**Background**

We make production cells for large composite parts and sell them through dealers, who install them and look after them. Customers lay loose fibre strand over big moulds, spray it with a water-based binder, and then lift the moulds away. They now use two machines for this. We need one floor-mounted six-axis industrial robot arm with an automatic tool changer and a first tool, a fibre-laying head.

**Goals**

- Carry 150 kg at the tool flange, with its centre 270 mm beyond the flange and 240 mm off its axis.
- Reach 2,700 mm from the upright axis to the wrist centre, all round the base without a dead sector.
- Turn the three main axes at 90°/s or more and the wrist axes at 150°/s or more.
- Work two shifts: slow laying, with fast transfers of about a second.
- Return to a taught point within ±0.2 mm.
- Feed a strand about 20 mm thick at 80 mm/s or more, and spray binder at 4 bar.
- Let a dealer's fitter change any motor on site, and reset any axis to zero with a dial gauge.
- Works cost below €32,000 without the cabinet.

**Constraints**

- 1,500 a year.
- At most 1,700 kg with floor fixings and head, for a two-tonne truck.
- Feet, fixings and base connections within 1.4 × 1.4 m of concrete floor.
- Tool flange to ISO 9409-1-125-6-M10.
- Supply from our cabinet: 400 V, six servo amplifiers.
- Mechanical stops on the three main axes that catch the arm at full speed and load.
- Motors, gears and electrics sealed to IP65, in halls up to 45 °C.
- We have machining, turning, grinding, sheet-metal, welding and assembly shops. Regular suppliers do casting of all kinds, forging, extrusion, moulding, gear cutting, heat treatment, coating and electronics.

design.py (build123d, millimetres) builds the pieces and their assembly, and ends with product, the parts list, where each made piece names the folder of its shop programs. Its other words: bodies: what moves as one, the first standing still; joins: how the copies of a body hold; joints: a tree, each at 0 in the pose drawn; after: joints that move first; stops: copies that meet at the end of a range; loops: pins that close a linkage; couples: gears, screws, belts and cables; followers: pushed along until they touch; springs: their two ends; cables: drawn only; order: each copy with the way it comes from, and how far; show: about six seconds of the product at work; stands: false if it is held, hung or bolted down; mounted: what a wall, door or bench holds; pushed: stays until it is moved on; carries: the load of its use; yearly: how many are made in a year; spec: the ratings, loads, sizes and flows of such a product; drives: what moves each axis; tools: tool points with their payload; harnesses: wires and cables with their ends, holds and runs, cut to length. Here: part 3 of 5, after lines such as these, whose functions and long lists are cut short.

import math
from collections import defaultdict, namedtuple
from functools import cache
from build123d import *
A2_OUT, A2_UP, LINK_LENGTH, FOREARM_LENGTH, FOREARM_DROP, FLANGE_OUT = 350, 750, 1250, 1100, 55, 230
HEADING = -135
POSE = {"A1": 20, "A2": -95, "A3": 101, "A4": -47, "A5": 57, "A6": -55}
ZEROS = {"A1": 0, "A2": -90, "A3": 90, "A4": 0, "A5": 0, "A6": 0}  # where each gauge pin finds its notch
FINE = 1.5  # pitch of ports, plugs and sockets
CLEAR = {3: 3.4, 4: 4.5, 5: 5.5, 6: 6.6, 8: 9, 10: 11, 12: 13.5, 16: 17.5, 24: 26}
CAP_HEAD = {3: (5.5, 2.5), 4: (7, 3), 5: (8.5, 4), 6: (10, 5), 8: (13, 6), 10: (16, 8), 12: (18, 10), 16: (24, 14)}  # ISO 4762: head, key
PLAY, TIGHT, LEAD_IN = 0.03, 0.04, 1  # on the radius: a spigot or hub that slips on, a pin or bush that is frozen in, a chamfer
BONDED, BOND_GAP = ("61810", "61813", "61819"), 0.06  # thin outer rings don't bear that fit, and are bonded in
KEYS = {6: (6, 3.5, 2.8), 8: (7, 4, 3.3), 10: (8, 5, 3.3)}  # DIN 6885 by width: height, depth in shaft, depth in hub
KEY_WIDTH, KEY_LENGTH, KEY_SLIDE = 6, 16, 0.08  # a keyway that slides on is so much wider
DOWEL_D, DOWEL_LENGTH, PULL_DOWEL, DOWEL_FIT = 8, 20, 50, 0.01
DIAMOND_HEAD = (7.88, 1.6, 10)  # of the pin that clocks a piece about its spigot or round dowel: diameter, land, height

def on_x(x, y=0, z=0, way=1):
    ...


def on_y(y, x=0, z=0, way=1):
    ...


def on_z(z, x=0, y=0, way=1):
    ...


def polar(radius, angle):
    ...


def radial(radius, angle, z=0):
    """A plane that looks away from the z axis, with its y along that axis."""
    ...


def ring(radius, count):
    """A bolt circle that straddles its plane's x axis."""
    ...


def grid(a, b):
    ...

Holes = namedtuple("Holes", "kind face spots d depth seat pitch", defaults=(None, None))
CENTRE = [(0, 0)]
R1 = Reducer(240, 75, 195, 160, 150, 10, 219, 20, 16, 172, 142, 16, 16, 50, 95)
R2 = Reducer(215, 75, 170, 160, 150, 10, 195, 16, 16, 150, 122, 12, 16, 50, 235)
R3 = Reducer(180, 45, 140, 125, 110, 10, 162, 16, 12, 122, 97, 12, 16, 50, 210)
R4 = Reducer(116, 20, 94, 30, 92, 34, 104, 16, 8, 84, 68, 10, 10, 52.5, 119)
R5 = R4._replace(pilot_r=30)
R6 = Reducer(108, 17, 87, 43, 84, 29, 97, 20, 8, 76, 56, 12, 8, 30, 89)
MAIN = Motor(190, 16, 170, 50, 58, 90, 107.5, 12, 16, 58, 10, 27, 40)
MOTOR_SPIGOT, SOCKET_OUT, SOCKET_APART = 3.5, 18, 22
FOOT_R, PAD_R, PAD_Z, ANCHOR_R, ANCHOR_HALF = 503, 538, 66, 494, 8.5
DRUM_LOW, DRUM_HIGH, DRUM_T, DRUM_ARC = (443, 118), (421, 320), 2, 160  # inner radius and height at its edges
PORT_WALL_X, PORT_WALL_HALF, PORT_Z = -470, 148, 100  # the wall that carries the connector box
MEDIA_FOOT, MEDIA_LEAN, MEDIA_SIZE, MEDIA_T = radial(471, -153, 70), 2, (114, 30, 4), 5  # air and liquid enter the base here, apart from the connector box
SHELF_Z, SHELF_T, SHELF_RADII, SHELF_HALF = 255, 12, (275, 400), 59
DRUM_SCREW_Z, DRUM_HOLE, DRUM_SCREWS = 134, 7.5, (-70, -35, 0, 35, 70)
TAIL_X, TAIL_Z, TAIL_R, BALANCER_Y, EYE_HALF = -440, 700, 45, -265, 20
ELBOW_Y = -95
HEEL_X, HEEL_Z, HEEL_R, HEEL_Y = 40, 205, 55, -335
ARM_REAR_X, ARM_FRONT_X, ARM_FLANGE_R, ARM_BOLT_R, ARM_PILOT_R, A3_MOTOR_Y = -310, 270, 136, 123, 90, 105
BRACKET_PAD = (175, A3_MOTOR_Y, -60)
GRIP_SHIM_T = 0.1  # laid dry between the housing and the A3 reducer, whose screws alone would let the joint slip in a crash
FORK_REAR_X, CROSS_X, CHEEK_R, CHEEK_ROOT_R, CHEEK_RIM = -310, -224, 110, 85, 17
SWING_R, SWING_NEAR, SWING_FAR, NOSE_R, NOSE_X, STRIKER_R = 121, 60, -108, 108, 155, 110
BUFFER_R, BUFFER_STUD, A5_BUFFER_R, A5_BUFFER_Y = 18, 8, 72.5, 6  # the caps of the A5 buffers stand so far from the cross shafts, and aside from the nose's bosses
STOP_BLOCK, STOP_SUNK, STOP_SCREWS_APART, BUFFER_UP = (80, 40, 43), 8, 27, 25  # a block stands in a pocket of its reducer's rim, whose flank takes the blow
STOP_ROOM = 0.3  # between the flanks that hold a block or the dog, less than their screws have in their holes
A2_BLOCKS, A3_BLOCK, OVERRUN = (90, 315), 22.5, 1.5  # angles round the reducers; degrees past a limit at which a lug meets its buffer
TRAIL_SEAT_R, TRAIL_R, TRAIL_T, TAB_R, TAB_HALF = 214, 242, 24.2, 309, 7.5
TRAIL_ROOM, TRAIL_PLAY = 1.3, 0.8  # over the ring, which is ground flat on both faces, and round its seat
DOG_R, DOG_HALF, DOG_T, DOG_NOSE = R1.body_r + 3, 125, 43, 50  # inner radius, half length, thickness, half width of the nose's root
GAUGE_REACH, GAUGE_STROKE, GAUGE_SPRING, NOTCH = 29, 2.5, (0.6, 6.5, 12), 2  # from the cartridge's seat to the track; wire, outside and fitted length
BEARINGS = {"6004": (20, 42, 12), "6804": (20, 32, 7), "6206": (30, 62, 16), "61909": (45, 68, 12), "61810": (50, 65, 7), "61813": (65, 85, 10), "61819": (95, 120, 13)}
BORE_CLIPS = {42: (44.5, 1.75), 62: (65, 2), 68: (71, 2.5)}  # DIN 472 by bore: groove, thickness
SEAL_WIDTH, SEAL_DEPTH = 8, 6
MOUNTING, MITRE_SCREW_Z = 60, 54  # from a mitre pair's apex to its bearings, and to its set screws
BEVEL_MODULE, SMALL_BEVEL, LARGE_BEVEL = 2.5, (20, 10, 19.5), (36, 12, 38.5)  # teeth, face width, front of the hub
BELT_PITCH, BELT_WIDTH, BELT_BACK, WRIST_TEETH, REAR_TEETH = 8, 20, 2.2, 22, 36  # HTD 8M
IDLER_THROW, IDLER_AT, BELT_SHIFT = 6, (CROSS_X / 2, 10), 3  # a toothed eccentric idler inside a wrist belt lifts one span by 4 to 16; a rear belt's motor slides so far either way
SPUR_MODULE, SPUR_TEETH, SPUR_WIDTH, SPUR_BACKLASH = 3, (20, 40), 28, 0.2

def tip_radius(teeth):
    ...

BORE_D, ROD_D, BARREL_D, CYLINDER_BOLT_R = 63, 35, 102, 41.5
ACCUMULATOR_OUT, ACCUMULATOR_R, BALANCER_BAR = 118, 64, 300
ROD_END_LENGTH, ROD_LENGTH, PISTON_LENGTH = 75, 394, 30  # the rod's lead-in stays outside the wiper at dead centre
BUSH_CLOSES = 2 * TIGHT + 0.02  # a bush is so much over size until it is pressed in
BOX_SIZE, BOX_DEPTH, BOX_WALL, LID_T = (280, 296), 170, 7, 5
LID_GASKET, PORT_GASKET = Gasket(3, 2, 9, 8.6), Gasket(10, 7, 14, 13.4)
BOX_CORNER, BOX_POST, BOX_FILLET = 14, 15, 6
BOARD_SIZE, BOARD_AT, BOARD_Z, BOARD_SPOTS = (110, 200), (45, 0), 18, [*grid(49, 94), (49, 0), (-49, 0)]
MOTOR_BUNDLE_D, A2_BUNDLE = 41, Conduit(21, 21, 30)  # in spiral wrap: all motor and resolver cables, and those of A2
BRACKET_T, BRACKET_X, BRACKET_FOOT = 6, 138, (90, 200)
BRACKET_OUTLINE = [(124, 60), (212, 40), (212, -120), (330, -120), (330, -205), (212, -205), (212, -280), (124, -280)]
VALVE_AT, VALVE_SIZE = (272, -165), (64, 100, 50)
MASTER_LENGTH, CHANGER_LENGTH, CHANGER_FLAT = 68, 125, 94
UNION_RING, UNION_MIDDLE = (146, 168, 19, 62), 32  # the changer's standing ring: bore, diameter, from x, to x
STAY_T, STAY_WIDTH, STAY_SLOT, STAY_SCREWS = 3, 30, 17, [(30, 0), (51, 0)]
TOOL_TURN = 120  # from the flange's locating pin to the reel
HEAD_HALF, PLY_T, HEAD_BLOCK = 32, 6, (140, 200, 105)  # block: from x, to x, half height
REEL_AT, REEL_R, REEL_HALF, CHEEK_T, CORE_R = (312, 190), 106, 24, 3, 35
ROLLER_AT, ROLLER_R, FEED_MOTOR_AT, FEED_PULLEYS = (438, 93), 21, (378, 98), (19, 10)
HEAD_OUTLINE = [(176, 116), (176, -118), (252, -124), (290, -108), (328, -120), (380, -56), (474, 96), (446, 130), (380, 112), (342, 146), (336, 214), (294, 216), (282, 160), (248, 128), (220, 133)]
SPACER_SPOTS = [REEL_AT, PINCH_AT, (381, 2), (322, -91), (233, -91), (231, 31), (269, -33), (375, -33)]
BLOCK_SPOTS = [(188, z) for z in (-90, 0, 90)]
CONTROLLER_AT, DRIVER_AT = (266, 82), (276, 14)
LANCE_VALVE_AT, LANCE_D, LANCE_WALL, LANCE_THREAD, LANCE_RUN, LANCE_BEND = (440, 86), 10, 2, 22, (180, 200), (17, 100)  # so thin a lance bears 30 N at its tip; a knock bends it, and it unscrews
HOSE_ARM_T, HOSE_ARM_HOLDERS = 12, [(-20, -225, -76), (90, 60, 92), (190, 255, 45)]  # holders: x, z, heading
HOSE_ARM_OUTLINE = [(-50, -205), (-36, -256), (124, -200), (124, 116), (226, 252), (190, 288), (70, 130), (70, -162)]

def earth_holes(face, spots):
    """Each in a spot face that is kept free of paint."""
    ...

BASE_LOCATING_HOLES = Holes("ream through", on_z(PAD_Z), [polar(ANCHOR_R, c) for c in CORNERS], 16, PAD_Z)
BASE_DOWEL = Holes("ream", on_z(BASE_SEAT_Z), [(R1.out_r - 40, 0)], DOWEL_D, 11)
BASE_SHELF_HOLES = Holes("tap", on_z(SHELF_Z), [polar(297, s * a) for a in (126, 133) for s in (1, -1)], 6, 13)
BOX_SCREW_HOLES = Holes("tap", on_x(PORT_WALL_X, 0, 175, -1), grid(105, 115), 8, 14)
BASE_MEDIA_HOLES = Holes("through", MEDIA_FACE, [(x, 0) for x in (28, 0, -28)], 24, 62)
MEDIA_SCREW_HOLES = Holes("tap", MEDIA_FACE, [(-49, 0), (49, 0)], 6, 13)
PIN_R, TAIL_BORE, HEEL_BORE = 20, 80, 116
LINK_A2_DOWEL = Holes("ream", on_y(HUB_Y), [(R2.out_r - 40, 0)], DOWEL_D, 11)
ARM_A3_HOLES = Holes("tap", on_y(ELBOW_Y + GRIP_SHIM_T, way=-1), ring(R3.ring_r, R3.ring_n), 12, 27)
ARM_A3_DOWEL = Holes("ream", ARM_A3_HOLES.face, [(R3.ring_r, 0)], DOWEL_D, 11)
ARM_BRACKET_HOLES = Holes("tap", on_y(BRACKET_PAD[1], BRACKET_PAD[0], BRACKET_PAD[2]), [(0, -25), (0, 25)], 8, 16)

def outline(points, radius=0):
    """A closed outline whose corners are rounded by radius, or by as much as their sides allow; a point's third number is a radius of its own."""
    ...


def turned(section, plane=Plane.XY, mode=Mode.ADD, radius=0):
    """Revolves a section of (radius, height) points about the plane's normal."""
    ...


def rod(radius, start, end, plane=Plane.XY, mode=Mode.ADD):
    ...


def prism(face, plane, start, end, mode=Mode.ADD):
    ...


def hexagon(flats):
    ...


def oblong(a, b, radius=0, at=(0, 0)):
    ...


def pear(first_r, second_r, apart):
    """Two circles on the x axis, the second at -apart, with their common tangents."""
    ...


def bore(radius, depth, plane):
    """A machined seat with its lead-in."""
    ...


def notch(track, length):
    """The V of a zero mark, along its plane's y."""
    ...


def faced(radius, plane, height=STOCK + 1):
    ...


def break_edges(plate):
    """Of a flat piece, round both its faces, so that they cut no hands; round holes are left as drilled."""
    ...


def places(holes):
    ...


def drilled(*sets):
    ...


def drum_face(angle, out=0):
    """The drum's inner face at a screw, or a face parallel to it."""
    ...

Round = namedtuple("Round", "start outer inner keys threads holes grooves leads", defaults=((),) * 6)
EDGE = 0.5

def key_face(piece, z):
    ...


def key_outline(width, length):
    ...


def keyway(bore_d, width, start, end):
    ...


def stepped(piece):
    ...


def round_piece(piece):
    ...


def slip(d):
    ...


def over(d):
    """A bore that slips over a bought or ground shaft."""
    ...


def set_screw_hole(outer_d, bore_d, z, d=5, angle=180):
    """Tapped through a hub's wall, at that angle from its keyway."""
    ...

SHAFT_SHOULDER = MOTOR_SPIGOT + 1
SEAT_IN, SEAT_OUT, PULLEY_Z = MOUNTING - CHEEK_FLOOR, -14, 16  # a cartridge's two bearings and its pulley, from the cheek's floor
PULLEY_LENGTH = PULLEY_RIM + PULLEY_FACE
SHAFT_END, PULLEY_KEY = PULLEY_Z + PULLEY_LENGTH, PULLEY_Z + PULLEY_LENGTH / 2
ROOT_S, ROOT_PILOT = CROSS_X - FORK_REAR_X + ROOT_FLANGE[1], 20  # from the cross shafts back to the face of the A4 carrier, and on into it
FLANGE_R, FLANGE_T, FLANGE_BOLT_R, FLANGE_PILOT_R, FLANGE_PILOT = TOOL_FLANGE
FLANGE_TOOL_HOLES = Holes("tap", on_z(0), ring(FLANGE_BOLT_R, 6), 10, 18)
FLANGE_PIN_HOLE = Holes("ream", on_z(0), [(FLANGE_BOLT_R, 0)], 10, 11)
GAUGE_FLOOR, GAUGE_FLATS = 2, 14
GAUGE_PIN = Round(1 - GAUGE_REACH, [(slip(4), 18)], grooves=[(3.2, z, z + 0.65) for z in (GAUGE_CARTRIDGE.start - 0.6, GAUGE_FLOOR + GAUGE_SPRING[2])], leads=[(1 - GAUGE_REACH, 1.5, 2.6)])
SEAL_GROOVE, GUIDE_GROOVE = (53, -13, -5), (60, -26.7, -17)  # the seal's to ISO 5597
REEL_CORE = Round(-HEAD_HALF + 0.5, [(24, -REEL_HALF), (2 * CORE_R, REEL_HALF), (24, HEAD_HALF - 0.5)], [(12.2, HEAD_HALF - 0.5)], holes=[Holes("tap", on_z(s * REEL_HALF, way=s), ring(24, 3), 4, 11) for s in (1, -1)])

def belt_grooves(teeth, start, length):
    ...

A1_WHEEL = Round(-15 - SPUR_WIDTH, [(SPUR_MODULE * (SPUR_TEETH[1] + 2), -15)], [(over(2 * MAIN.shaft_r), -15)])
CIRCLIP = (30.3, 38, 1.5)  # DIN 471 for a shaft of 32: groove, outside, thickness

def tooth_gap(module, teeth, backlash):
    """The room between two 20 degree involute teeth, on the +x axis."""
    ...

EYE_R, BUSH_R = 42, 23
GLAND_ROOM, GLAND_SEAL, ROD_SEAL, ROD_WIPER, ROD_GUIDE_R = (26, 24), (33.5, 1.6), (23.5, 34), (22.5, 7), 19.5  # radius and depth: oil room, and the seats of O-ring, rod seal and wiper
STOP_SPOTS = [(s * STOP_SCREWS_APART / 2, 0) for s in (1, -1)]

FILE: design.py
def stop_ring_outline():
    with BuildSketch() as sketch:
        Circle(TRAIL_R)
        Polygon((0, 0), polar(TAB_R, 180 - TAB_HALF), polar(TAB_R, 180 + TAB_HALF), align=None)
        fillet([v for v in sketch.vertices() if v.X < 0], 3)
        Circle(TRAIL_SEAT_R + TRAIL_PLAY, mode=Mode.SUBTRACT)
    return sketch.face()


def make_stop_ring():
    with BuildPart() as stop:
        extrude(stop_ring_outline(), TRAIL_T)
        break_edges(stop)
    return stop.part


# ---- Drum, bedplates, connector box
SHELF_HOLES = Holes("through", on_z(SHELF_T - 7), BASE_SHELF_HOLES.spots, CLEAR[6], SHELF_T - 7, (11, 7))


def shelf_outline():
    inner, outer = SHELF_RADII
    with BuildSketch() as sketch:
        Circle(outer)
        Circle(inner, mode=Mode.SUBTRACT)
        Polygon((0, 0), *(polar(2 * outer, 180 + k * SHELF_HALF) for k in (-1, 0, 1)), align=None, mode=Mode.INTERSECT)
        fillet(sketch.vertices(), 10)
    return sketch.face()

def make_loop_shelf():
    with BuildPart() as shelf:
        prism(shelf_outline(), Plane.XY, 0, SHELF_T)
        drilled(SHELF_HOLES)
    return shelf.part


def make_drum_half():
    (r0, z0), (r1, z1) = DRUM_LOW, DRUM_HIGH
    out = drum_face(0).z_dir * DRUM_T
    with BuildPart() as drum:
        revolve(Plane.XZ.rotated((0, 0, -DRUM_ARC / 2)) * outline([(r0, z0), (r0 + out.X, z0 + out.Z), (r1 + out.X, z1 + out.Z), (r1, z1)]), Axis.Z, DRUM_ARC)
        drilled(*(Holes("through", drum_face(a, DRUM_T + 1), CENTRE, DRUM_HOLE, DRUM_T + 2) for a in DRUM_SCREWS))
    return drum.part


BEDPLATE_SIDE, BEDPLATE_T = [(420, 150), (470, 200), (545, 200), (700, 140)], 25
BEDPLATE_TAPS = Holes("tap through", on_z(0), [polar(ANCHOR_R, s * ANCHOR_HALF) for s in (-1, 1)], 24, BEDPLATE_T)
BEDPLATE_ANCHORS = Holes("through", on_z(0), [(x, s * y) for x, y in ((510, 165), (660, 110)) for s in (-1, 1)], 22, BEDPLATE_T)  # all clear of the base; 26 kN each at most in an emergency stop
LOCATING_PIN = (22, 12, 12, 4)  # DIN 6321: height of the head, diameter and length of the shank, land of the flattened form
BEDPLATE_PIN_HOLE = Holes("ream through", on_z(0), [(ANCHOR_R, 0)], LOCATING_PIN[1], BEDPLATE_T)


def bedplate_outline():
    return outline([*((x, -y) for x, y in BEDPLATE_SIDE), *BEDPLATE_SIDE[::-1]], 12)


def make_bedplate():
    with BuildPart() as plate:
        prism(bedplate_outline(), Plane.XY, -BEDPLATE_T, 0)
        break_edges(plate)
        drilled(BEDPLATE_TAPS, BEDPLATE_ANCHORS, BEDPLATE_PIN_HOLE)
    return plate.part


LID_SPOTS = grid(BOX_SIZE[0] / 2 - 13, BOX_SIZE[1] / 2 - 13)
BOX_LID_HOLES = Holes("tap", on_z(BOX_DEPTH), LID_SPOTS, 6, 15)
BOX_FLOOR_HOLES = Holes("through", on_z(0, way=-1), BOX_SCREW_HOLES.spots, CLEAR[8], BOX_WALL + 2)
BOX_BOARD_HOLES = Holes("tap through", on_z(0, way=-1), [(BOARD_AT[0] + x, y) for x, y in BOARD_SPOTS], 3, BOX_WALL + 2)
BOX_EARTH_HOLE = earth_holes(on_z(BOX_DEPTH - 20), [(BOX_SIZE[0] / 2 - BOX_WALL - 13, 60)])
BOX_PORT_X = PORT_Z - BOX_SCREW_HOLES.face.origin.Z
SOCKET_FACE = on_y(BOX_SIZE[1] / 2 + 1.5, 0, 120)  # both sockets sit in a side wall, so that no lead ties the lid
X30_FACE, X30_CUT_OUT = Plane(SOCKET_FACE.location * Pos(-50, 0)), (114, 38, 4)
X30_HOLES = Holes("tap through", X30_FACE, grid(65, 16), 4, 11)  # heavy-duty bulkhead housing, size 24B
X30_BACK = 18
EARTH_BAR = on_z(-X30_BACK - 10, 0, 13, -1)  # eight terminals on the frame of X30, whose earth contacts make first and break last
X31_HOLE = Holes("tap through", SOCKET_FACE, [(60, 0)], 16, 11, pitch=FINE)


def box_room_corners():
    x, y = (side / 2 - BOX_WALL for side in BOX_SIZE)
    return [(a * u, b * v) for a, b in ((1, 1), (-1, 1), (-1, -1), (1, -1)) for u, v in ((x, y - BOX_POST), (x - BOX_POST, y - BOX_POST), (x - BOX_POST, y))[::a * b]]


def box_room():
    with BuildSketch() as sketch:
        Polygon(*box_room_corners(), align=None)
        fillet(sketch.vertices(), BOX_FILLET)
    return sketch.face()


@cache
def box_casting():
    with BuildPart() as casting:
        extrude(Plane.XY.offset(BOX_DEPTH + 3) * oblong(*BOX_SIZE, BOX_CORNER), -BOX_DEPTH - 3, taper=1.2)
        prism(oblong(214, 60, 6, (-18, 0)), SOCKET_FACE, -6, 0)
        extrude(Plane.XY.offset(BOX_DEPTH + 3) * box_room(), BOX_WALL - BOX_DEPTH - 2, taper=1.2, mode=Mode.SUBTRACT)
        extrude(oblong(78, 184, 30, (BOX_PORT_X, 0)), BOX_WALL + 2, taper=-3, mode=Mode.SUBTRACT)
        prism(oblong(*X30_CUT_OUT), X30_FACE, -X30_HOLES.depth, 0, Mode.SUBTRACT)
        (x, y), = BOX_EARTH_HOLE.spots
        loft([BOX_EARTH_HOLE.face.offset(2) * oblong(26, 14, 4, (x + 5, y)), on_z(BOX_WALL - 1) * oblong(27, 20, 4, (x + 2, y))])  # rib of the earth screw
    return casting.part


def make_connector_box():
    with BuildPart() as box:
        add(box_casting())
        faced(220, BOX_LID_HOLES.face)
        drilled(BOX_LID_HOLES, BOX_FLOOR_HOLES, BOX_BOARD_HOLES, BOX_EARTH_HOLE, X30_HOLES, X31_HOLE)
    return box.part


def lid_outline(hole=CLEAR[6]):
    return pierced(oblong(*BOX_SIZE, BOX_CORNER), (hole, LID_SPOTS))


def make_box_lid():
    with BuildPart() as lid:
        extrude(lid_outline(), LID_T)
        break_edges(lid)
    return lid.part


MEDIA_TAPS = Holes("tap through", on_z(MEDIA_T), BASE_MEDIA_HOLES.spots, 16, MEDIA_T, pitch=FINE)


def media_outline():
    return pierced(oblong(*MEDIA_SIZE), (CLEAR[6], MEDIA_SCREW_HOLES.spots))


def make_media_plate():
    with BuildPart() as plate:
        extrude(media_outline(), MEDIA_T)
        break_edges(plate)
        drilled(MEDIA_TAPS)
    return plate.part


def make_box_gasket():
    with BuildPart() as gasket:
        extrude(lid_outline(LID_GASKET.hole), LID_GASKET.free)
        prism(box_room(), Plane.XY, 0, LID_GASKET.free, Mode.SUBTRACT)
    return gasket.part


PORT_GASKET_SIZE, BUNDLE_Y = (272, 288, BOX_CORNER), 20
PORT_GASKET_HOLES = [(PORT_GASKET.hole, BOX_SCREW_HOLES.spots), (MOTOR_BUNDLE_D - 2, [(BOX_PORT_X, BUNDLE_Y)])]


def make_port_gasket():
    """It seals the box's floor to the base, and is the grommet of the motor cables."""
    with BuildPart() as gasket:
        extrude(pierced(oblong(*PORT_GASKET_SIZE), *PORT_GASKET_HOLES), PORT_GASKET.free)  # the knife slit that lets the bundle in is left off
    return gasket.part


def make_resolver_board():
    with BuildPart() as board:
        with BuildSketch():
            Rectangle(*BOARD_SIZE)
            with Locations(*BOARD_SPOTS):
                Circle(1.6, mode=Mode.SUBTRACT)
        extrude(amount=1.6)
    return board.part


# ---- Dress pack and head
VALVE_SCREWS = [(VALVE_AT[0] + y, VALVE_AT[1]) for y in (-38, 38)]


def pierced(face, *sets):
    """A flat outline with sets of (diameter, spots) cut from it."""
    with BuildSketch() as sketch:
        add(face)
        for d, spots in sets:
            with Locations(*spots):
                Circle(d / 2, mode=Mode.SUBTRACT)
    return sketch.face()


def bracket_outline():
    return pierced(outline(BRACKET_OUTLINE, 24), (CLEAR[6], VALVE_SCREWS), (44, [(168, -235)]))


def make_valve_bracket():
    x, y, z = BRACKET_PAD
    t, edge = BRACKET_T, BRACKET_OUTLINE[0][0]
    with BuildPart() as bracket:
        with BuildSketch(Plane.XY.offset(z)) as foot:
            Polygon((BRACKET_X, y), (BRACKET_FOOT[1], y), (BRACKET_FOOT[1], y + t), (BRACKET_X + t, y + t), (BRACKET_X + t, edge), (BRACKET_X, edge), align=None)
            fillet(foot.vertices().sort_by_distance((BRACKET_X + t, y + t))[0], 1.5 * t)
            fillet(foot.vertices().sort_by_distance((BRACKET_X, y))[0], 2.5 * t)
        extrude(amount=BRACKET_FOOT[0] / 2, both=True)
        prism(bracket_outline(), Plane.YZ, BRACKET_X, BRACKET_X + t)
        drilled(Holes("through", ARM_BRACKET_HOLES.face.offset(t), ARM_BRACKET_HOLES.spots, CLEAR[8], t))
    return bracket.part


HOSE_ARM_SCREWS = [(84, 0), (108, 0)]
HOSE_ARM_TAPS = Holes("tap through", on_z(HOSE_ARM_T), [spot[:2] for spot in HOSE_ARM_HOLDERS], 12, HOSE_ARM_T)


def hose_arm_outline():
    return pierced(outline(HOSE_ARM_OUTLINE, 12), (CLEAR[8], HOSE_ARM_SCREWS))


def make_hose_arm():
    with BuildPart() as arm:
        prism(hose_arm_outline(), Plane.XY, 0, HOSE_ARM_T)
        break_edges(arm)
        drilled(HOSE_ARM_TAPS)
    return arm.part


def stay_outline():
    """A strip whose fork straddles the cable holder's foot on the rim of the A6 reducer."""
    tip, end, half, slot = NOSE_X - FLANGE_OUT + 1, UNION_RING[3] - 2, STAY_WIDTH / 2, STAY_SLOT / 2
    side = [(tip + STAY_SLOT + 3, slot), (tip, slot), (tip, half), (end, half)]
    return pierced(outline([(x, -y) for x, y in side] + side[::-1], 2), (CLEAR[5], STAY_SCREWS))


def make_torque_stay():
    with BuildPart() as stay:
        prism(stay_outline(), Plane.XY, 0, STAY_T)
        break_edges(stay)
    return stay.part


BLOCK_FLANGE = (2 * HEAD_BLOCK[2], 116, 22)
BLOCK_SCREW_HOLES = Holes("through", on_x(HEAD_BLOCK[0]), grid(35, 48), CLEAR[8], HEAD_BLOCK[0] - CHANGER_LENGTH)
BLOCK_SIDE_HOLES = [Holes("tap", on_y(s * HEAD_HALF, way=s), BLOCK_SPOTS, 5, 13) for s in (1, -1)]


def make_head_block():
    with BuildPart() as block:
        prism(oblong(*BLOCK_FLANGE), on_x(0), CHANGER_LENGTH, HEAD_BLOCK[0])
        prism(oblong(2 * HEAD_BLOCK[2], 2 * HEAD_HALF, 2), on_x(0), *HEAD_BLOCK[:2])
        drilled(BLOCK_SCREW_HOLES, *BLOCK_SIDE_HOLES)
    return block.part


def around(middle, spots):
    return [(middle[0] + x, middle[1] + y) for x, y in spots]


CONTROLLER_HOLES, DRIVER_HOLES, FEED_MOTOR_HOLES, LANCE_VALVE_HOLES = [(-30, 22), (30, -22)], [(-30, 18), (30, -18)], [(-22, -30), (22, -30)], [(-14, -20), (-34, 16)]
HEAD_PLATE_HOLES = Holes("through", on_z(PLY_T), around(CONTROLLER_AT, CONTROLLER_HOLES) + around(DRIVER_AT, DRIVER_HOLES) + around(FEED_MOTOR_AT, FEED_MOTOR_HOLES) + around(LANCE_VALVE_AT, LANCE_VALVE_HOLES), CLEAR[3], PLY_T)


def head_plate_outline():
    return pierced(outline(HEAD_OUTLINE, 14), (CLEAR[5], SPACER_SPOTS + BLOCK_SPOTS), (10, [ROLLER_AT]))


def make_head_plate():
    with BuildPart() as plate:
        prism(head_plate_outline(), Plane.XY, 0, PLY_T)
        drilled(HEAD_PLATE_HOLES)
    return plate.part


def reel_outline():
    with BuildSketch() as sketch:
        Circle(REEL_R)
    return pierced(sketch.face(), (24.4, CENTRE), (CLEAR[4], REEL_CORE.holes[0].spots))


def make_reel_cheek():
    with BuildPart() as disc:
        extrude(reel_outline(), CHEEK_T)
    return disc.part


def make_lance():
    with BuildPart() as lance:
        with BuildLine():
            first = Line((0, 0), (LANCE_RUN[0], 0))
            bend = JernArc(first @ 1, first % 1, LANCE_BEND[1], LANCE_BEND[0])
            Line(bend @ 1, bend @ 1 + (bend % 1) * LANCE_RUN[1])
        with BuildSketch(Plane.YZ):
            Circle(LANCE_D / 2)
            Circle(LANCE_D / 2 - LANCE_WALL, mode=Mode.SUBTRACT)
        sweep()
    return lance.part


# ---- Bought parts, to their catalogue sizes
def sleeve(inner_d, outer_d, length, start=0):
    with BuildPart() as part:
        turned([(inner_d / 2, start), (outer_d / 2, start), (outer_d / 2, start + length), (inner_d / 2, start + length)])
    return part.part


def cap_screw(d, length):
    head, key = CAP_HEAD[d]
    with BuildPart() as screw:
        turned([(0, -length), (d / 2 - 0.4, -length), (d / 2, 0.4 - length), (d / 2, 0), (head / 2, 0), (head / 2, 0.9 * d), (head / 2 - 0.09 * d, d), (0, d)])
        prism(hexagon(key), Plane.XY, 0.45 * d, d, Mode.SUBTRACT)
    return screw.part


def set_screw(d, length):
    with BuildPart() as screw:
        turned([(0, -length), (0.38 * d, -length), (d / 2, 0.12 * d - length), (d / 2, 0), (0, 0)])
        prism(hexagon(d / 2), Plane.XY, -0.4 * d, 0, Mode.SUBTRACT)
    return screw.part


def button_screw():
    with BuildPart() as screw:
        turned([(0, -12), (3, -12), (3, 0), (5.25, 0), (5.25, 0.5), (4.75, 1.3), (2.2, 3.3), (0, 3.3)])
        prism(hexagon(4), Plane.XY, 1.3, 3.3, Mode.SUBTRACT)
    return screw.part


def hex_stud(flats, height, d, length, socket=0):
    """A hexagon on a threaded shank: bolts, plugs, fittings and stand-offs."""
    with BuildPart() as part:
        extrude(hexagon(flats), height, dir=(0, 0, 1))
        rod(d / 2, -length, 0)
        if socket:
            rod(socket / 2, 1, height, mode=Mode.SUBTRACT)
    return part.part


def hex_spacer(flats, d, length):
    with BuildPart() as part:
        extrude(pierced(hexagon(flats), (d, CENTRE)), length, dir=(0, 0, 1))
    return part.part


def friction_shim():
    with BuildPart() as shim:
        with BuildSketch():
            Circle(R3.flange_r)
            Circle(R3.spigot_r + LEAD_IN, mode=Mode.SUBTRACT)
            for holes in (ARM_A3_HOLES, ARM_A3_DOWEL):
                with Locations(*holes.spots):
                    Circle(CLEAR[holes.d] / 2, mode=Mode.SUBTRACT)
        extrude(amount=GRIP_SHIM_T)
    return shim.part


def floor_anchor():
    with BuildPart() as anchor:
        rod(10, -BEDPLATE_T, 48)  # the length in the concrete is left off
        rod(20, 0, 4)
        prism(hexagon(30), Plane.XY, 4, 22)
    return anchor.part


def locating_pin(flattened):
    """The flattened form bears along y only."""
    d, (height, shank_d, shank, land) = slip(BASE_LOCATING_HOLES.d), LOCATING_PIN
    with BuildPart() as pin:
        stepped(Round(-shank, [(shank_d + 2 * DOWEL_FIT, 0), (d, height)], leads=[(height, 1.1, 4)]))
        for side in (1, -1) * flattened:
            prism(outline([(side * x, y) for x, y in ((land / 2, d / 2), (0.4 * d, 0), (land / 2, -d / 2), (d, -d / 2), (d, d / 2))]), Plane.XY, 0, height, Mode.SUBTRACT)
    return pin.part


def diamond_pin():
    """Its two lands bear along y, and leave it free toward the spigot."""
    d, land, height = DIAMOND_HEAD
    shank, reach = DOWEL_LENGTH - height, math.sqrt(d * d - land * land) / 2
    with BuildPart() as pin:
        stepped(Round(0, [(DOWEL_D + 2 * DOWEL_FIT, shank), (d, DOWEL_LENGTH)]))
        for side in (1, -1):
            prism(outline([(side * x, y) for x, y in ((land / 2, reach), (0.4 * d, 0), (land / 2, -reach), (d, -d / 2), (d, d / 2))]), Plane.XY, shank, DOWEL_LENGTH, Mode.SUBTRACT)
    return pin.part


def dowel(d, length=DOWEL_LENGTH):
    with BuildPart() as pin:
        rod(d / 2, 0, length)
        chamfer(pin.edges().filter_by(GeomType.CIRCLE), EDGE)
    return pin.part


def parallel_key():
    with BuildPart() as key:
        extrude(key_outline(KEY_WIDTH, KEY_LENGTH), KEYS[KEY_WIDTH][0])
    return key.part


def o_ring(inner_d, cord):
    with BuildPart() as seal:
        Torus((inner_d + cord) / 2, cord / 2)
    return seal.part


def lip_seal(inner_d, outer_d, width):
    r0, r1 = inner_d / 2, outer_d / 2
    with BuildPart() as seal:
        turned([(r0, 1), (r0 + 1.5, 1), (r0 + 2, width - 2), (r1 - 1.5, width - 2), (r1 - 1.5, 0), (r1, 0), (r1, width), (r0 + 1, width), (r0, 3)])
    return seal.part


def bearing_ring(name, outer):
    inner_d, outer_d, width = BEARINGS[name]
    race, seat = (inner_d + 0.318 * (outer_d - inner_d) + 0.1 * outer) / 2, (outer_d if outer else inner_d) / 2
    with BuildPart() as part:
        turned([(seat, 0), (race, 0), (race, width / 2 - 1.5), (race + 1.5, width / 2), (race, width / 2 + 1.5), (race, width), (seat, width)])
    return part.part


def belt(first_r, second_r, apart, back, width):
    with BuildPart() as loop:
        extrude(pear(first_r + back, second_r + back, apart), width)
        extrude(pear(first_r, second_r, apart), width, mode=Mode.SUBTRACT)  # teeth left off
    return loop.part


def idled_belt_outline(out):
    """The wrist belt's inside round its two pulleys and its idler, or a face that far out from it."""
    return Face(outline([(0, 0), IDLER_AT, (CROSS_X, 0)]).outer_wire().offset_2d(tip_radius(WRIST_TEETH) + out))


def wrist_belt():
    with BuildPart() as loop:
        prism(idled_belt_outline(BELT_BACK), Plane.XY, 0, BELT_WIDTH - 0.4)
        prism(idled_belt_outline(0), Plane.XY, 0, BELT_WIDTH, Mode.SUBTRACT)  # teeth left off
    return loop.part


IDLER_SCREW = Holes("through", on_z(30), [(-IDLER_THROW, 0)], CLEAR[8], 30, (14, 12))


def idler_hub():
    return round_piece(Round(0, [(36, PULLEY_Z - 0.1), (30, SHAFT_END - 2), (36, SHAFT_END + 1)], holes=[IDLER_SCREW]))


def idler_roller():
    with BuildPart() as roller:
        stepped(Round(PULLEY_Z, [(2 * tip_radius(WRIST_TEETH), SHAFT_END)], [(30.1, SHAFT_END - 2.1), (37, SHAFT_END)]))
        belt_grooves(WRIST_TEETH, PULLEY_Z, PULLEY_LENGTH)
    return roller.part


MITRES = {"Small mitre gear": (SMALL_BEVEL, 20, 30), "Large mitre gear": (LARGE_BEVEL, 20, 44), "Quill mitre gear": (LARGE_BEVEL, 45, 64)}  # teeth, bore, hub


def mitre_screws(bore_d, hub_d):
    return [set_screw_hole(hub_d, bore_d, MITRE_SCREW_Z, angle=angle) for angle in (180, 90)]


def mitre_gear(size, bore_d, hub_d):
    """Its apex is the origin, and a tooth stands over the keyway."""
    teeth, width, front = size
    pitch_r, lean = BEVEL_MODULE * teeth / 2, math.sqrt(0.5)
    toe = 1 - width * lean / pitch_r
    tip, heel = ((pitch_r + k * BEVEL_MODULE * lean, pitch_r - k * BEVEL_MODULE * lean) for k in (1, -3))
    back_cone = Plane((0, 0, 2 * pitch_r), (1, 0, -1), (1, 0, 1)) * tooth_gap(BEVEL_MODULE, teeth / lean, 0.15)
    gap = Solid.make_loft([back_cone.outer_wire().scale(k, about=(0, 0, 0)) for k in (toe - 0.08, 1.04)], ruled=True)
    with BuildPart() as gear:
        inner_tip = (tip[0] * toe, tip[1] * toe)
        turned([(bore_d / 2, front), (sum(inner_tip) - front, front), inner_tip, tip, heel, (hub_d / 2, heel[1]), (hub_d / 2, MOUNTING - 2), (bore_d / 2, MOUNTING - 2)])
        add([gap.rotate(Axis.Z, (k + 0.5) * 360 / teeth) for k in range(teeth)], mode=Mode.SUBTRACT)
        keyway(bore_d, KEY_WIDTH, front - 1, MOUNTING)
        drilled(*mitre_screws(bore_d, hub_d))
    return gear.part


# Servomotor: z = 0 on its flange face, the shaft along +z, the sockets toward +x
def motor_outline(m, less=0):
    half, notch = m.side / 2 - less, m.bolt_r * math.sqrt(2) - m.side / 2 - 1.7 * m.bolt
    return outline([(sx * a, sy * b) for sx, sy in ((1, 1), (-1, 1), (-1, -1), (1, -1)) for a, b in ((half, notch), (notch, half))[::sx * sy]], 4)


def motor_sockets(m):
    """Mouths of the power and the resolver socket."""
    return [on_x(m.side / 2 + SOCKET_OUT, y, -m.stator - m.brake - m.cap / 2) for y in (SOCKET_APART, -SOCKET_APART)]


def motor_screws(m):
    return Holes("through", on_z(-m.flange_t, way=-1), ring(m.bolt_r, 4), CLEAR[m.bolt], m.flange_t)


def motor_stator(m):
    with BuildPart() as stator:
        prism(oblong(m.side, m.side, 18), Plane.XY, -m.flange_t, 0)
        rod(m.spigot_r - PLAY, 0, MOTOR_SPIGOT)
        prism(motor_outline(m, 3), Plane.XY, -m.stator, -m.flange_t)
        for z in (-m.flange_t - 22, -m.stator):
            prism(motor_outline(m), Plane.XY, z, z + 22)
        rod(m.side / 4 + 0.5, -m.stator, -m.flange_t - 4, mode=Mode.SUBTRACT)
        rod(m.shaft_r + 4.05, -m.stator, MOTOR_SPIGOT, mode=Mode.SUBTRACT)
        drilled(motor_screws(m))
    return stator.part


def motor_rotor(m):
    height, depth, _ = KEYS[m.key]
    with BuildPart() as rotor:
        stepped(Round(-m.stator - m.brake - 20, [(2 * m.shaft_r, 0.1 - m.stator), (m.side / 2, -m.flange_t - 4.1), (2 * m.shaft_r + 8, SHAFT_SHOULDER), (2 * m.shaft_r, m.shaft)]))
        prism(key_outline(m.key, m.shaft - 20), on_x(m.shaft_r - depth, 0, m.shaft / 2 - 1), 0, height)
    return rotor.part


def motor_brake(m):
    with BuildPart() as brake:
        prism(pierced(motor_outline(m, 3), (2 * m.shaft_r + 0.1, CENTRE)), Plane.XY, -m.stator - m.brake, -m.stator)
    return brake.part


def motor_resolver(m):
    top = -m.stator - m.brake
    with BuildPart() as cap:
        prism(motor_outline(m), Plane.XY, top - m.cap + 8, top)
        turned([(0, top - m.cap), (m.side / 2 - 22, top - m.cap), (m.side / 2 - 12, top - m.cap + 8), (0, top - m.cap + 8)])
        rod(m.shaft_r + 0.5, top - 22, top, mode=Mode.SUBTRACT)
        for mouth, radius in zip(motor_sockets(m), (m.plug / 2 + 1.5, 10)):
            rod(radius, -SOCKET_OUT, 0, mouth)
            prism(oblong(2 * radius + 4, 2 * radius + 4, 3), mouth, -SOCKET_OUT, 4 - SOCKET_OUT)
    return cap.part


# Cycloidal reducer: case with the pin ring, carrier, and input crank
def case_screws(r):
    sunk = (r.ring_m + 2) * (r.flange_t > 30)
    return Holes("through", on_z(r.flange_t - sunk), ring(r.ring_r, r.ring_n), CLEAR[r.ring_m], r.flange_t - sunk, (CAP_HEAD[r.ring_m][0] + 2, sunk) if sunk else None)


def gauge_port(r):
    """Between the case's screws; in the two large cases it lies at the bottom of a well, under the stop lug's way."""
    angle = {R2: -1, R3: 3}.get(r, 2) * 360 / r.ring_n
    if r.flange_t > 30:
        return Holes("tap", radial(r.carrier_r + GAUGE_REACH, angle, END_PLATE + 4), CENTRE, 12, 14, (26, 40))
    return Holes("tap", radial(r.carrier_r + 2 + GAUGE_REACH, angle, r.flange_t / 2), CENTRE, 12, 14, (48, 2))


def case_ports(r):
    """Tapped holes round the case's rim, between its screws: oil filler, drain, and on A6 a cable holder."""
    places_round = {R1: (5, 15), R2: (6, 11), R3: (4, 12), R6: (8, 12, 5)}.get(r, (6, 10))
    return [Holes("tap", radial(r.flange_r - 1, k * 360 / r.ring_n, r.flange_t / 2), CENTRE, 12, 13, (48, 2)) for k in places_round]


def stop_seats(r):
    """The tapped floors of the pockets for stop blocks."""
    return [Holes("tap", radial(r.flange_r - STOP_SUNK, angle, r.flange_t - STOP_BLOCK[1] / 2), STOP_SPOTS, 16, 27) for angle in {R2: A2_BLOCKS, R3: [A3_BLOCK]}.get(r, [])]


def dog_recess():
    with BuildSketch() as sketch:
        Rectangle(2 * R1.flange_r, 2 * DOG_HALF + STOP_ROOM, align=(Align.MIN, Align.CENTER))
        Circle(DOG_R - PLAY, mode=Mode.SUBTRACT)
    return sketch.face()


def carrier_screws(r):
    if r is R4:  # screwed from behind, through the carrier into the fork
        return Holes("through", on_z(14 - r.spigot, way=-1), ring(r.out_r, r.out_n), CLEAR[r.out_m], r.length + r.spigot - 14, (18, 14))
    return Holes("tap", on_z(r.length), ring(r.out_r, r.out_n), r.out_m, 2.2 * r.out_m)


A2_MOTOR_TAPS = Holes("tap", on_z(-R2.spigot, way=-1), ring(MAIN.bolt_r, 4), 12, 21)
END_PLATE = 22  # of the three main reducers
GLAND_DEPTH, GAUGE_SEAL_Z, A4_SEALS = 2.4, -23, (2 - R4.spigot, 0)
A5_CAP_Z, A5_CAP_T = 3 - R5.spigot, 2  # the cap at the back of the A5 reducer is sunk, clear of the last mitre gear
A5_ROOM_Z = A5_CAP_Z + A5_CAP_T + 1.5  # where carrier and crank begin behind it


def carrier_section(r, play):
    start = END_PLATE + 0.1 - play if r.flange_t > 30 else 2 - r.spigot - 20 * play
    low, top = (END_PLATE + 8 if r.flange_t > 30 else 14 - r.spigot) - play, r.length - SEAL_WIDTH - 8 + play
    return [(0, start), *((r.carrier_r + play + out, z) for out, z in ((0, start), (0, low), (2, low), (2, top), (0, top), (0, r.length))), (0, r.length)]


def reducer_case(r):
    spigot = r.spigot_r - PLAY
    with BuildPart() as case:
        turned([(0, -r.spigot), (spigot - 1, -r.spigot), (spigot, 1 - r.spigot), (spigot, -7), (r.spigot_r - GLAND_DEPTH, -7), (r.spigot_r - GLAND_DEPTH, -3), (spigot, -3), (spigot, 0),
                (r.flange_r, 0), (r.flange_r, r.flange_t - 1), (r.flange_r - 1, r.flange_t), (r.body_r, r.flange_t), (r.body_r, r.length - 2), (0, r.length - 2)])
        turned(carrier_section(r, 0.1), mode=Mode.SUBTRACT)
        rod(r.carrier_r + SEAL_DEPTH, r.length - 2 - SEAL_WIDTH, r.length, mode=Mode.SUBTRACT)
        drilled(case_screws(r), Holes("ream", on_z(0, way=-1), [(r.ring_r, 0)], DOWEL_D, 10), *case_ports(r), *stop_seats(r))
        for port in case_ports(r)[:2]:
            rod(4, r.carrier_r - r.flange_r, 0, port.face, Mode.SUBTRACT)
        for seat in stop_seats(r):
            prism(oblong(STOP_BLOCK[0] + STOP_ROOM, over(STOP_BLOCK[1])), seat.face, 0, STOP_SUNK + 1, Mode.SUBTRACT)
        if r.flange_t > 30:
            rod(25.1, -r.spigot, END_PLATE + 1, mode=Mode.SUBTRACT)
        if r is R1:
            drilled(Holes("through", on_z(-r.spigot, way=-1), ring(110, 2), 16, r.spigot + END_PLATE + 1))  # the spur gears share its oil
            prism(dog_recess(), Plane.XY, r.flange_t - DOG_T, r.flange_t, Mode.SUBTRACT)
        else:
            drilled(gauge_port(r))
            rod(2.1, -GAUGE_REACH - 1, 0, gauge_port(r).face, Mode.SUBTRACT)
            rod(3.2, GAUGE_SEAL_Z - 1, GAUGE_SEAL_Z + 1, gauge_port(r).face, Mode.SUBTRACT)
        if r is R3:  # its input crosses the dry arm, and so has a seal of its own
            rod(A3_INPUT_R + SEAL_DEPTH, -r.spigot, SEAL_WIDTH - r.spigot, mode=Mode.SUBTRACT)
        if r is R4:  # hollow, and so sealed at the back too
            rod(r.carrier_r + SEAL_DEPTH, -r.spigot, A4_SEALS[0] + SEAL_WIDTH, mode=Mode.SUBTRACT)
        if r is R5:  # driven through the carrier, and shut at the back by a sheet cap
            rod(r.carrier_r + 1, A5_CAP_Z, A5_CAP_Z + A5_CAP_T)
        if r is R2:
            bore(MAIN.spigot_r, 5, A2_MOTOR_TAPS.face)
            drilled(A2_MOTOR_TAPS)
    return case.part


def reducer_carrier(r):
    dowel_spots = {R1: BASE_DOWEL.spots, R2: LINK_A2_DOWEL.spots}.get(r, [(r.out_r, 0)])
    d, end = CRANKS[r].outer[-1]
    with BuildPart() as carrier:
        turned(carrier_section(r, 0))
        if r is R5:
            split(bisect_by=on_z(A5_ROOM_Z), keep=Keep.TOP)
        if r in (R4, R5):
            bore(r.pilot_r, ROOT_PILOT + 1 if r is R4 else 8, on_z(r.length))
            rod(27.5 if r is R4 else 15, 0, r.length, mode=Mode.SUBTRACT)
        else:
            stepped(Round(r.length - 1, [(slip(2 * r.pilot_r), r.length + 8)]))
        rod(d / 2 + 0.05, -r.spigot, end + 0.1, mode=Mode.SUBTRACT)
        rod(d / 2 + 3.05, end - 20.1, end - 9.9, mode=Mode.SUBTRACT)
        for z in A4_SEALS * (r is R4):
            rod(d / 2 + SEAL_DEPTH, z, z + SEAL_WIDTH, mode=Mode.SUBTRACT)
        drilled(carrier_screws(r), Holes("ream", on_z(r.length), dowel_spots, DOWEL_D, 10))
        if r is not R1:
            turn = {R2: ZEROS["A2"], R3: -ZEROS["A3"], R4: 0}.get(r, 180)  # of the case against the carrier, at the axis's zero
            notch(Plane(Rot(0, 0, turn) * gauge_port(r).face.offset(-GAUGE_REACH).location), 8)
    return carrier.part


A3_MOTOR_Z = ELBOW_Y - A3_MOTOR_Y
CRANKS = {R1: Round(A1_WHEEL.start - 4.5, [(2 * MAIN.shaft_r, A1_WHEEL.start - CIRCLIP[2] - 0.1), (CIRCLIP[0], A1_WHEEL.start), (2 * MAIN.shaft_r, -15), (50, 120)]),
          R2: Round(-4, [(50, 120)]), R3: Round(A3_MOTOR_Z + 6, [(50, A3_MOTOR_Z + 70), (36, -20), (50, 95)]),
          R4: Round(-59, [(84, 8)], [(over(65), -26), (55, 8)], leads=[(-59, -4, 7)]), R5: Round(A5_ROOM_Z, [(44, 18)], [(20, 18)]), R6: Round(-27, [(44, 20)], [(20, 20)])}
A3_INPUT_R = CRANKS[R3].outer[-1][0] / 2


def reducer_crank(r):
    crank = CRANKS[r]
    with BuildPart() as shaft:
        stepped(crank)
        d, end = crank.outer[-1]
        turned([(d / 2 - 1, end - 20), (d / 2 + 3, end - 20), (d / 2 + 3, end - 10), (d / 2 - 1, end - 10)])
        if r is R1:
            prism(key_outline(MAIN.key, 22), on_x(MAIN.shaft_r - KEYS[MAIN.key][1], 0, A1_WHEEL.start + SPUR_WIDTH / 2), 0, KEYS[MAIN.key][0])
        elif crank.inner:
            keyway(crank.inner[0][0], KEY_WIDTH + KEY_SLIDE, crank.start, crank.inner[0][1])
        else:
            rod(MAIN.shaft_r + PLAY, crank.start, crank.start + 54, mode=Mode.SUBTRACT)
            keyway(2 * MAIN.shaft_r, MAIN.key, crank.start, crank.start + 54)
    return shaft.part


def stop_buffer(size):
    with BuildPart() as buffer:
        stepped(Round(0, [(2 * size.radius, size.length)]))
        rod(BUFFER_STUD / 2, -BUFFER_STUD, 0)
    return buffer.part


def conduit_holder(conduit):
    """A clamp ring along x on a stud that points to -z."""
    half, middle = conduit.clamp / 2, on_x(0, 0, conduit.height)
    with BuildPart() as holder:
        rod((conduit.outside + half) / 2, -half, half, middle)
        prism(oblong(half - 3, conduit.outside + conduit.clamp, 3), middle, 5 - half, half - 5)
        rod(0.65 * half, 0, conduit.height)
        prism(hexagon(round(1.4 * half)), Plane.XY, 0, 7)
        rod(6, -12, 0)
        rod(conduit.outside / 2, -half, half, middle, Mode.SUBTRACT)
    return holder.part


def loop_clamp(tube):
    """A slim band along x on a stud that points to -z, so that tubes can lie side by side."""
    half, middle = tube.clamp / 2, on_x(0, 0, tube.height)
    with BuildPart() as clamp:
        rod(tube.outside / 2 + 2.5, -half, half, middle)
        prism(hexagon(19), Plane.XY, 0, tube.height)
        rod(6, -12, 0)
        rod(tube.outside / 2, -half, half, middle, Mode.SUBTRACT)
    return clamp.part


def accumulator():
    with BuildPart() as vessel:
        turned([(0, 16), (ACCUMULATOR_R, 16), (ACCUMULATOR_R, 150), (0, 150)], radius=44)
        prism(hexagon(32), Plane.XY, 0, 18)
        rod(8, -14, 0)
        rod(14, 140, 164)
    return vessel.part


def grease_nipple():
    with BuildPart() as nipple:
        add(hex_stud(7, 3, 6, 5.5))
        turned([(0, 3), (2.4, 3), (2.4, 6), (3.25, 7.5), (2, 10), (0, 10)])
    return nipple.part


def piston_seal():
    """A U-ring whose lips look along +z, toward the oil."""
    r0, r1 = SEAL_GROOVE[0] / 2, BORE_D / 2
    with BuildPart() as seal:
        turned([(r0, 0), (r1 - 0.05, 0), (r1 - 0.05, 3), (r1 + 0.5, 6.5), (r1 - 1, 7.3), ((r0 + r1) / 2, 4), (r0 + 1, 7.3), (r0 - 0.5, 6.5), (r0, 3)])
    return seal.part


def tail_bush():
    with BuildPart() as bush:
        add(sleeve(2 * PIN_R + BUSH_CLOSES, 2 * (BUSH_R + TIGHT), 2 * EYE_HALF))
        rod(2, 0, EYE_R, on_x(0, 0, EYE_HALF, -1), Mode.SUBTRACT)  # grease hole
    return bush.part


def pressure_gauge():
    with BuildPart() as gauge:
        prism(hexagon(17), Plane.XY, 0, 14)
        rod(6, -12, 0)
        rod(20, -12, 12, on_y(0, 0, 30))
    return gauge.part

def rod_end():
    """Its eye is the origin, and its shank points to -x."""
    with BuildPart() as end:
        rod(EYE_R, -17, 17, on_y(0))
        rod(27, -EYE_HALF, EYE_HALF, on_y(0))
        rod(18.5, -ROD_END_LENGTH, -30, on_x(0))
        rod(PIN_R, -EYE_HALF, EYE_HALF, on_y(0), Mode.SUBTRACT)
        rod(12, -ROD_END_LENGTH, 36 - ROD_END_LENGTH, on_x(0), Mode.SUBTRACT)
    return end.part


def motor_socket():
    with BuildPart() as socket:
        extrude(pierced(oblong(142, 44, 5), (CLEAR[4], X30_HOLES.spots)), 4)
        prism(oblong(118, 42, 5), Plane.XY, 4, 29)
        prism(oblong(110, 34, 3), Plane.XY, -X30_BACK, 0)
        prism(oblong(104, 8), EARTH_BAR, -10, 0)
        prism(oblong(111, 35, 3), Plane.XY, 14, 29, Mode.SUBTRACT)
    return socket.part


def bulkhead(flats, height):
    with BuildPart() as socket:
        prism(hexagon(flats), Plane.XY, 0, 6)
        rod(flats / 2 - 1, 6, height)
        rod(8, -14, 0)
        rod(flats / 2 - 4, height - 8, height, mode=Mode.SUBTRACT)
    return socket.part


VALVE_PORTS, RELEASE_PORT = (-32, 0, 32), on_x(-VALVE_SIZE[0] / 2 - 12, -16, 41, -1)
VALVE_TAPS = Holes("tap", on_z(0, way=-1), [(0, -38), (0, 38)], 6, 14)


def valve_block():
    with BuildPart() as valve:
        extrude(oblong(*VALVE_SIZE[:2], 4), VALVE_SIZE[2])
        for y in VALVE_PORTS:
            rod(8, -VALVE_SIZE[0] / 2 - 12, VALVE_SIZE[0] / 2 + 12, on_x(0, y, VALVE_SIZE[2] / 2))
            prism(oblong(44, 24, 3, (0, y)), Plane.XY, VALVE_SIZE[2], VALVE_SIZE[2] + 22)
        rod(5, -12, 0, RELEASE_PORT)
        drilled(VALVE_TAPS)
    return valve.part


MASTER_SCREWS = Holes("through", on_z(25), FLANGE_TOOL_HOLES.spots, CLEAR[10], 25, (18, MASTER_LENGTH))
HOSE_ARM_PAD = Holes("tap", on_y(CHANGER_FLAT), [(z, -x) for x, z in HOSE_ARM_SCREWS], 8, 15)
STAY_PAD = Holes("tap", on_x(R6.flange_r - 1), STAY_SCREWS, 5, 11)
UNION_PORTS = (-30, -45, -65, -85)
TOOL_SIDE_TAPS = Holes("tap", on_z(CHANGER_LENGTH), BLOCK_SCREW_HOLES.spots, 8, 17)


def changer_master():
    """Mates with ISO 9409-1-125-6-M10."""
    with BuildPart() as master:
        stepped(Round(1 - FLANGE_PILOT, [(slip(2 * FLANGE_PILOT_R), 0), (164, 14), (156, UNION_RING[2]), (UNION_RING[0], UNION_RING[3]), (168, MASTER_LENGTH), (slip(70), MASTER_LENGTH + 30)]))
        drilled(MASTER_SCREWS, Holes("ream", on_z(0, way=-1), [polar(FLANGE_BOLT_R, TOOL_TURN)], FLANGE_PIN_HOLE.d, 10))
    return master.part


def changer_ring():
    """It stands still with the swing housing, and passes air, liquid and current to the turning changer."""
    bore_d, d, start, end = UNION_RING
    with BuildPart() as union:
        stepped(Round(start + 0.05, [(d, end - 0.05)], [(bore_d + 0.1, end - 0.05)]))
        prism(oblong(end - start - 6, STAY_WIDTH, 3, ((start + end) / 2, 0)), STAY_PAD.face, -28, 0)
        drilled(STAY_PAD)
    return union.part


def changer_tool_side():
    with BuildPart() as side:
        stepped(Round(MASTER_LENGTH, [(164, MASTER_LENGTH + 18), (152, CHANGER_LENGTH)]))
        bore(35, 31, on_z(MASTER_LENGTH, way=-1))
        prism(oblong(40, 100), MODULE_FACE, 0, 30, Mode.SUBTRACT)
        prism(oblong(60, CHANGER_LENGTH - MASTER_LENGTH - 4, 4, (0, -(MASTER_LENGTH + CHANGER_LENGTH) / 2)), HOSE_ARM_PAD.face, -26, 0)
        drilled(TOOL_SIDE_TAPS, HOSE_ARM_PAD)
    return side.part


MODULE_FACE = Plane((*polar(70, -35), CHANGER_LENGTH - 19), (0, 0, 1), (*polar(1, -35), 0))


def changer_module():
    with BuildPart() as module:
        extrude(oblong(32, 94, 5), 38)
        chamfer(module.edges().group_by(Axis.Z)[-1], 3)
    return module.part


def circuit_module(size, holes):
    with BuildPart() as module:
        extrude(pierced(oblong(*size, 2), (3.2, [(x, -y) for x, y in holes])), 1.6)
        prism(oblong(30, 10), Plane.XY, 1.6, 6)
        for y in (-1, 1):
            prism(oblong(44, 4, at=(0, y * (size[1] / 2 - 3))), Plane.XY, 1.6, 10)
    return module.part


FEED_MOTOR_T = 22
GT2_PULLEYS = {name: Round(0, [(2 * r, 8)], [(over(d), 8)], holes=[set_screw_hole(2 * r, d, 4, 3)]) for name, r, d in zip(("Roller pulley", "Feed pulley"), FEED_PULLEYS, (8, 6))}  # teeth and rims left off
FEED_MOTOR_TAPS = Holes("tap", on_z(0), FEED_MOTOR_HOLES, 3, 8)
LANCE_VALVE_TAPS = Holes("tap", on_z(0, way=-1), [(x, -y) for x, y in LANCE_VALVE_HOLES], 3, 8)
LANCE_SOCKET = Holes("tap", on_x(34, 0, 12), CENTRE, LANCE_D, 2 * LANCE_D, (14, 3))


def feed_motor():
    with BuildPart() as motor:
        prism(oblong(52, 40, 4, (0, -26)), Plane.XY, -FEED_MOTOR_T, 0)
        rod(13, -FEED_MOTOR_T, 0)
        rod(3.05, -FEED_MOTOR_T, -6, mode=Mode.SUBTRACT)
        drilled(FEED_MOTOR_TAPS)
    return motor.part


def lance_valve():
    with BuildPart() as valve:
        prism(outline([(-42, 8), (-22, -28), (26, -62), (40, -56), (34, -14), (34, 14), (0, 74), (-18, 68), (-42, 26)], 4), Plane.XY, 0, 24)
        drilled(LANCE_VALVE_TAPS, LANCE_SOCKET)
    return valve.part


def nozzle():
    with BuildPart() as tip:
        turned([(LANCE_D / 2, -LANCE_SOCKET.depth), (8, -LANCE_SOCKET.depth), (8, 4), (6, 8), (6, 28), (11, 32), (11, 50), (5, 62), (1, 62), (1, 0), (LANCE_D / 2, 0)])
    return tip.part


def circlip():
    bore_d, d, thickness = CIRCLIP
    with BuildPart() as clip:
        with BuildSketch():
            Circle(d / 2)
            add(oblong(6, 14, 2, (bore_d / 2 + 2, 0)))
            Circle(bore_d / 2, mode=Mode.SUBTRACT)
            add(oblong(d, 2.5, at=(d / 2, 0)), mode=Mode.SUBTRACT)
            with Locations(*((bore_d / 2 + 2.3, y) for y in (-4, 4))):
                Circle(1.25, mode=Mode.SUBTRACT)
        extrude(amount=thickness)
    return clip.part


def bore_clip(d):
    groove, thickness = BORE_CLIPS[d]
    with BuildPart() as clip:
        with BuildSketch():
            Circle(groove / 2)
            Circle(d / 2 - 2.5, mode=Mode.SUBTRACT)
            add(oblong(5, 22, 2, (d / 2 - 4.5, 0)))
            add(oblong(groove, 10, at=(groove / 2, 0)), mode=Mode.SUBTRACT)
            with Locations(*((d / 2 - 4.5, y) for y in (-8, 8))):
                Circle(1.25, mode=Mode.SUBTRACT)
        extrude(amount=thickness)
    return clip.part


def e_clip():
    with BuildPart() as clip:
        add(sleeve(3.2, 7, 0.6))
        extrude(oblong(4, 2.8, at=(2, 0)), 0.6, mode=Mode.SUBTRACT)
    return clip.part


def rod_bush():
    return round_piece(Round(-2, [(2 * ROD_SEAL[0] - 0.5, 0), (2 * (ROD_GUIDE_R + TIGHT), 14)], [(ROD_D + BUSH_CLOSES, 14)]))


def roller_bush():
    with BuildPart() as bush:
        turned([(4.03, -PLY_T), (5.03, -PLY_T), (5.03, 0), (7.5, 0), (7.5, 1), (4.03, 1)])
    return bush.part


def reducer_seal(radius):
    return lip_seal(2 * radius - 0.8, 2 * (radius + SEAL_DEPTH), SEAL_WIDTH)


BASE = Pos(0, 0, BEDPLATE_T) * Rot(0, 0, HEADING)
COLUMN = BASE * Rot(0, 0, POSE["A1"])
LINK = COLUMN * Pos(A2_OUT, 0, A2_UP) * Rot(0, POSE["A2"], 0)
ARM = LINK * Pos(LINK_LENGTH, 0, 0) * Rot(0, POSE["A3"], 0)
WRIST = ARM * Pos(FOREARM_LENGTH, 0, -FOREARM_DROP)
FORK = WRIST * Rot(POSE["A4"], 0, 0)
SWING = FORK * Rot(0, POSE["A5"], 0)
TOOL = SWING * Pos(FLANGE_OUT, 0, 0) * Rot(POSE["A6"] + TOOL_TURN, 0, 0)
FLIP = Rot(180, 0, 0)


def heel_from_tail(a2):
    return (Pos(A2_OUT - TAIL_X, 0, A2_UP - TAIL_Z) * Rot(0, a2, 0) * Pos(HEEL_X, 0, HEEL_Z)).position


HEEL = heel_from_tail(POSE["A2"])
CYLINDER = COLUMN * Pos(TAIL_X, BALANCER_Y, TAIL_Z) * Rot(0, -math.degrees(math.atan2(HEEL.Z, HEEL.X)), 0)


def at(frame, plane):
    return frame * plane.location


def up(frame, z):
    return frame * Pos(0, 0, z)


def point(frame, x=0, y=0, z=0):
    return [round(v, 3) for v in (frame * Pos(x, y, z)).position]


def way(frame, x=0, y=0, z=1):
    return [round(v, 6) for v in ((frame * Pos(x, y, z)).position - frame.position).normalized()]


# ---- Fitting: where each copy sits, on which body, and at which step it goes in
# Socket screws from M6 up are grade 12.9. In steel and iron they are torqued as such; in cast light alloy they engage two diameters and are torqued as 8.8.
# Every thread but the earth screws' gets locking compound, which also seals those that run through.
# Joint faces without an O-ring or gasket get flange sealant. Reducers, spur and mitre gears run in oil baths, the stop ring and the sliding keys in grease. None of these is drawn
PLACES, BODIES, JOINS, ORDER, SCREWS, ROTORS, HOLDS, GAUGES = defaultdict(list), defaultdict(list, base=[]), [], [], set(), {}, {}, {}
BENCH = [ORDER]


def copy(piece, body, *frames):
    first = len(PLACES[piece])
    PLACES[piece] += frames
    names = [f"{piece}-{first + k + 1}" for k in range(len(frames))]
    BODIES[body] += names
    return names


def put(names, direction=None, travel=60, **words):
    BENCH[-1].append({"put": names, **({"from": direction, "travel": travel} if direction else {}), **words})


def fit(piece, body, frame, side=1, travel=60, pressed=None, **words):
    """One copy, which comes along its own z from that side; side 0 lays it down first."""
    name, = copy(piece, body, frame)
    put([name], side and way(frame, z=side), travel, **words)
    if pressed:
        JOINS.append([name, pressed, "press"])
    return name


class group:
    """What is fitted inside this block is built aside on a bench."""

    def __init__(self, name):
        self.name = name

    def __enter__(self):
        BENCH.append([])
        return ["@" + self.name]

    def __exit__(self, *error):
        ORDER.append({"group": self.name, "steps": BENCH.pop()})


def screws(body, frame, holes, length, raised=0, at_once=20, washer=None, **words):
    d = max(size for size in CAP_HEAD if size <= holes.d)
    SCREWS.add((d, length))
    for piece, height in [(washer, 0)] * bool(washer) + [(f"Screw M{d}x{length}", raised)]:
        names = copy(piece, body, *(up(frame * place, height) for place in places(holes)))
        for k in range(0, len(names), at_once):
            put(names[k:k + at_once], None if words else way(at(frame, holes.face)), length + 3, **words)


def lock(body, frame, hole, shaft_d, length=5):
    """A set screw, run down onto the shaft."""
    fit(f"Set screw M{hole.d}x{length}", body, at(frame, hole.face.offset(shaft_d / 2 + length - hole.face.origin.dot(hole.face.z_dir))), travel=25)


def mitre(name, body, frame, hole=0, **words):
    _, bore_d, hub_d = MITRES[name]
    fit(name, body, frame, 0 if words else -1, **words)
    lock(body, frame, mitre_screws(bore_d, hub_d)[hole], slip(bore_d))


def dowels(body, frame, holes, into):
    for place in places(holes):
        fit(f"Dowel {holes.d}", body, up(frame * place, -holes.depth), travel=25, pressed=into)


def clocking_pins(body, frame, into, *sets):
    """Each is pressed into its set's last hole, with its lands across the line to the face's middle."""
    for holes in sets:
        x, y = holes.spots[-1]
        fit("Diamond pin", body, up(frame * places(holes)[-1], -holes.depth) * Rot(0, 0, math.degrees(math.atan2(y, x))), travel=25, pressed=into)


def plugs(body, frame, *sets, sunk=0):
    for holes in sets:
        put(copy("Taper plug", body, *(up(frame * place, -sunk) for place in places(holes))), way(at(frame, holes.face)), 20)


def key(body, frame, piece, k):
    return fit("Key", body, at(frame, key_face(piece, piece.keys[k])), travel=10)


def bearing(name, frame, side, inner, outer, shaft=None, seat=None, travel=70, bonded=None):
    rings = copy(f"Bearing {name} inner", inner, frame) + copy(f"Bearing {name} outer", outer, frame)
    put(rings, way(frame, z=side), travel)
    JOINS.extend([ring_name, other, "glue" if other == (seat if name in BONDED else bonded) else "press"] for ring_name, other in zip(rings, (shaft, seat)) if other)


def retain(body, frame, groove, travel=60):
    """A circlip in its groove."""
    d = next(d for d, (size, _) in BORE_CLIPS.items() if size == -groove[0])
    fit(f"Circlip {d}", body, up(frame, groove[1]), travel=travel)


def gauge(axis, body, frame):
    """A gauge cartridge with its sprung pin, built aside."""
    name, (lower, upper) = f"{axis} gauge", (up(frame, z) for _, z, _ in GAUGE_PIN.grooves)
    GAUGES[axis] = (body, frame)
    with group(name) as unit:
        fit("Gauge pin", name, frame, 0)
        put(copy("Gauge clip", name, upper), way(frame, -1, 0, 0), 8)
        fit("Gauge spring", body, up(frame, GAUGE_FLOOR), -1)
        fit("Gauge cartridge", body, frame, -1)
        put(copy("Gauge clip", name, lower), way(frame, -1, 0, 0), 12)
    return unit
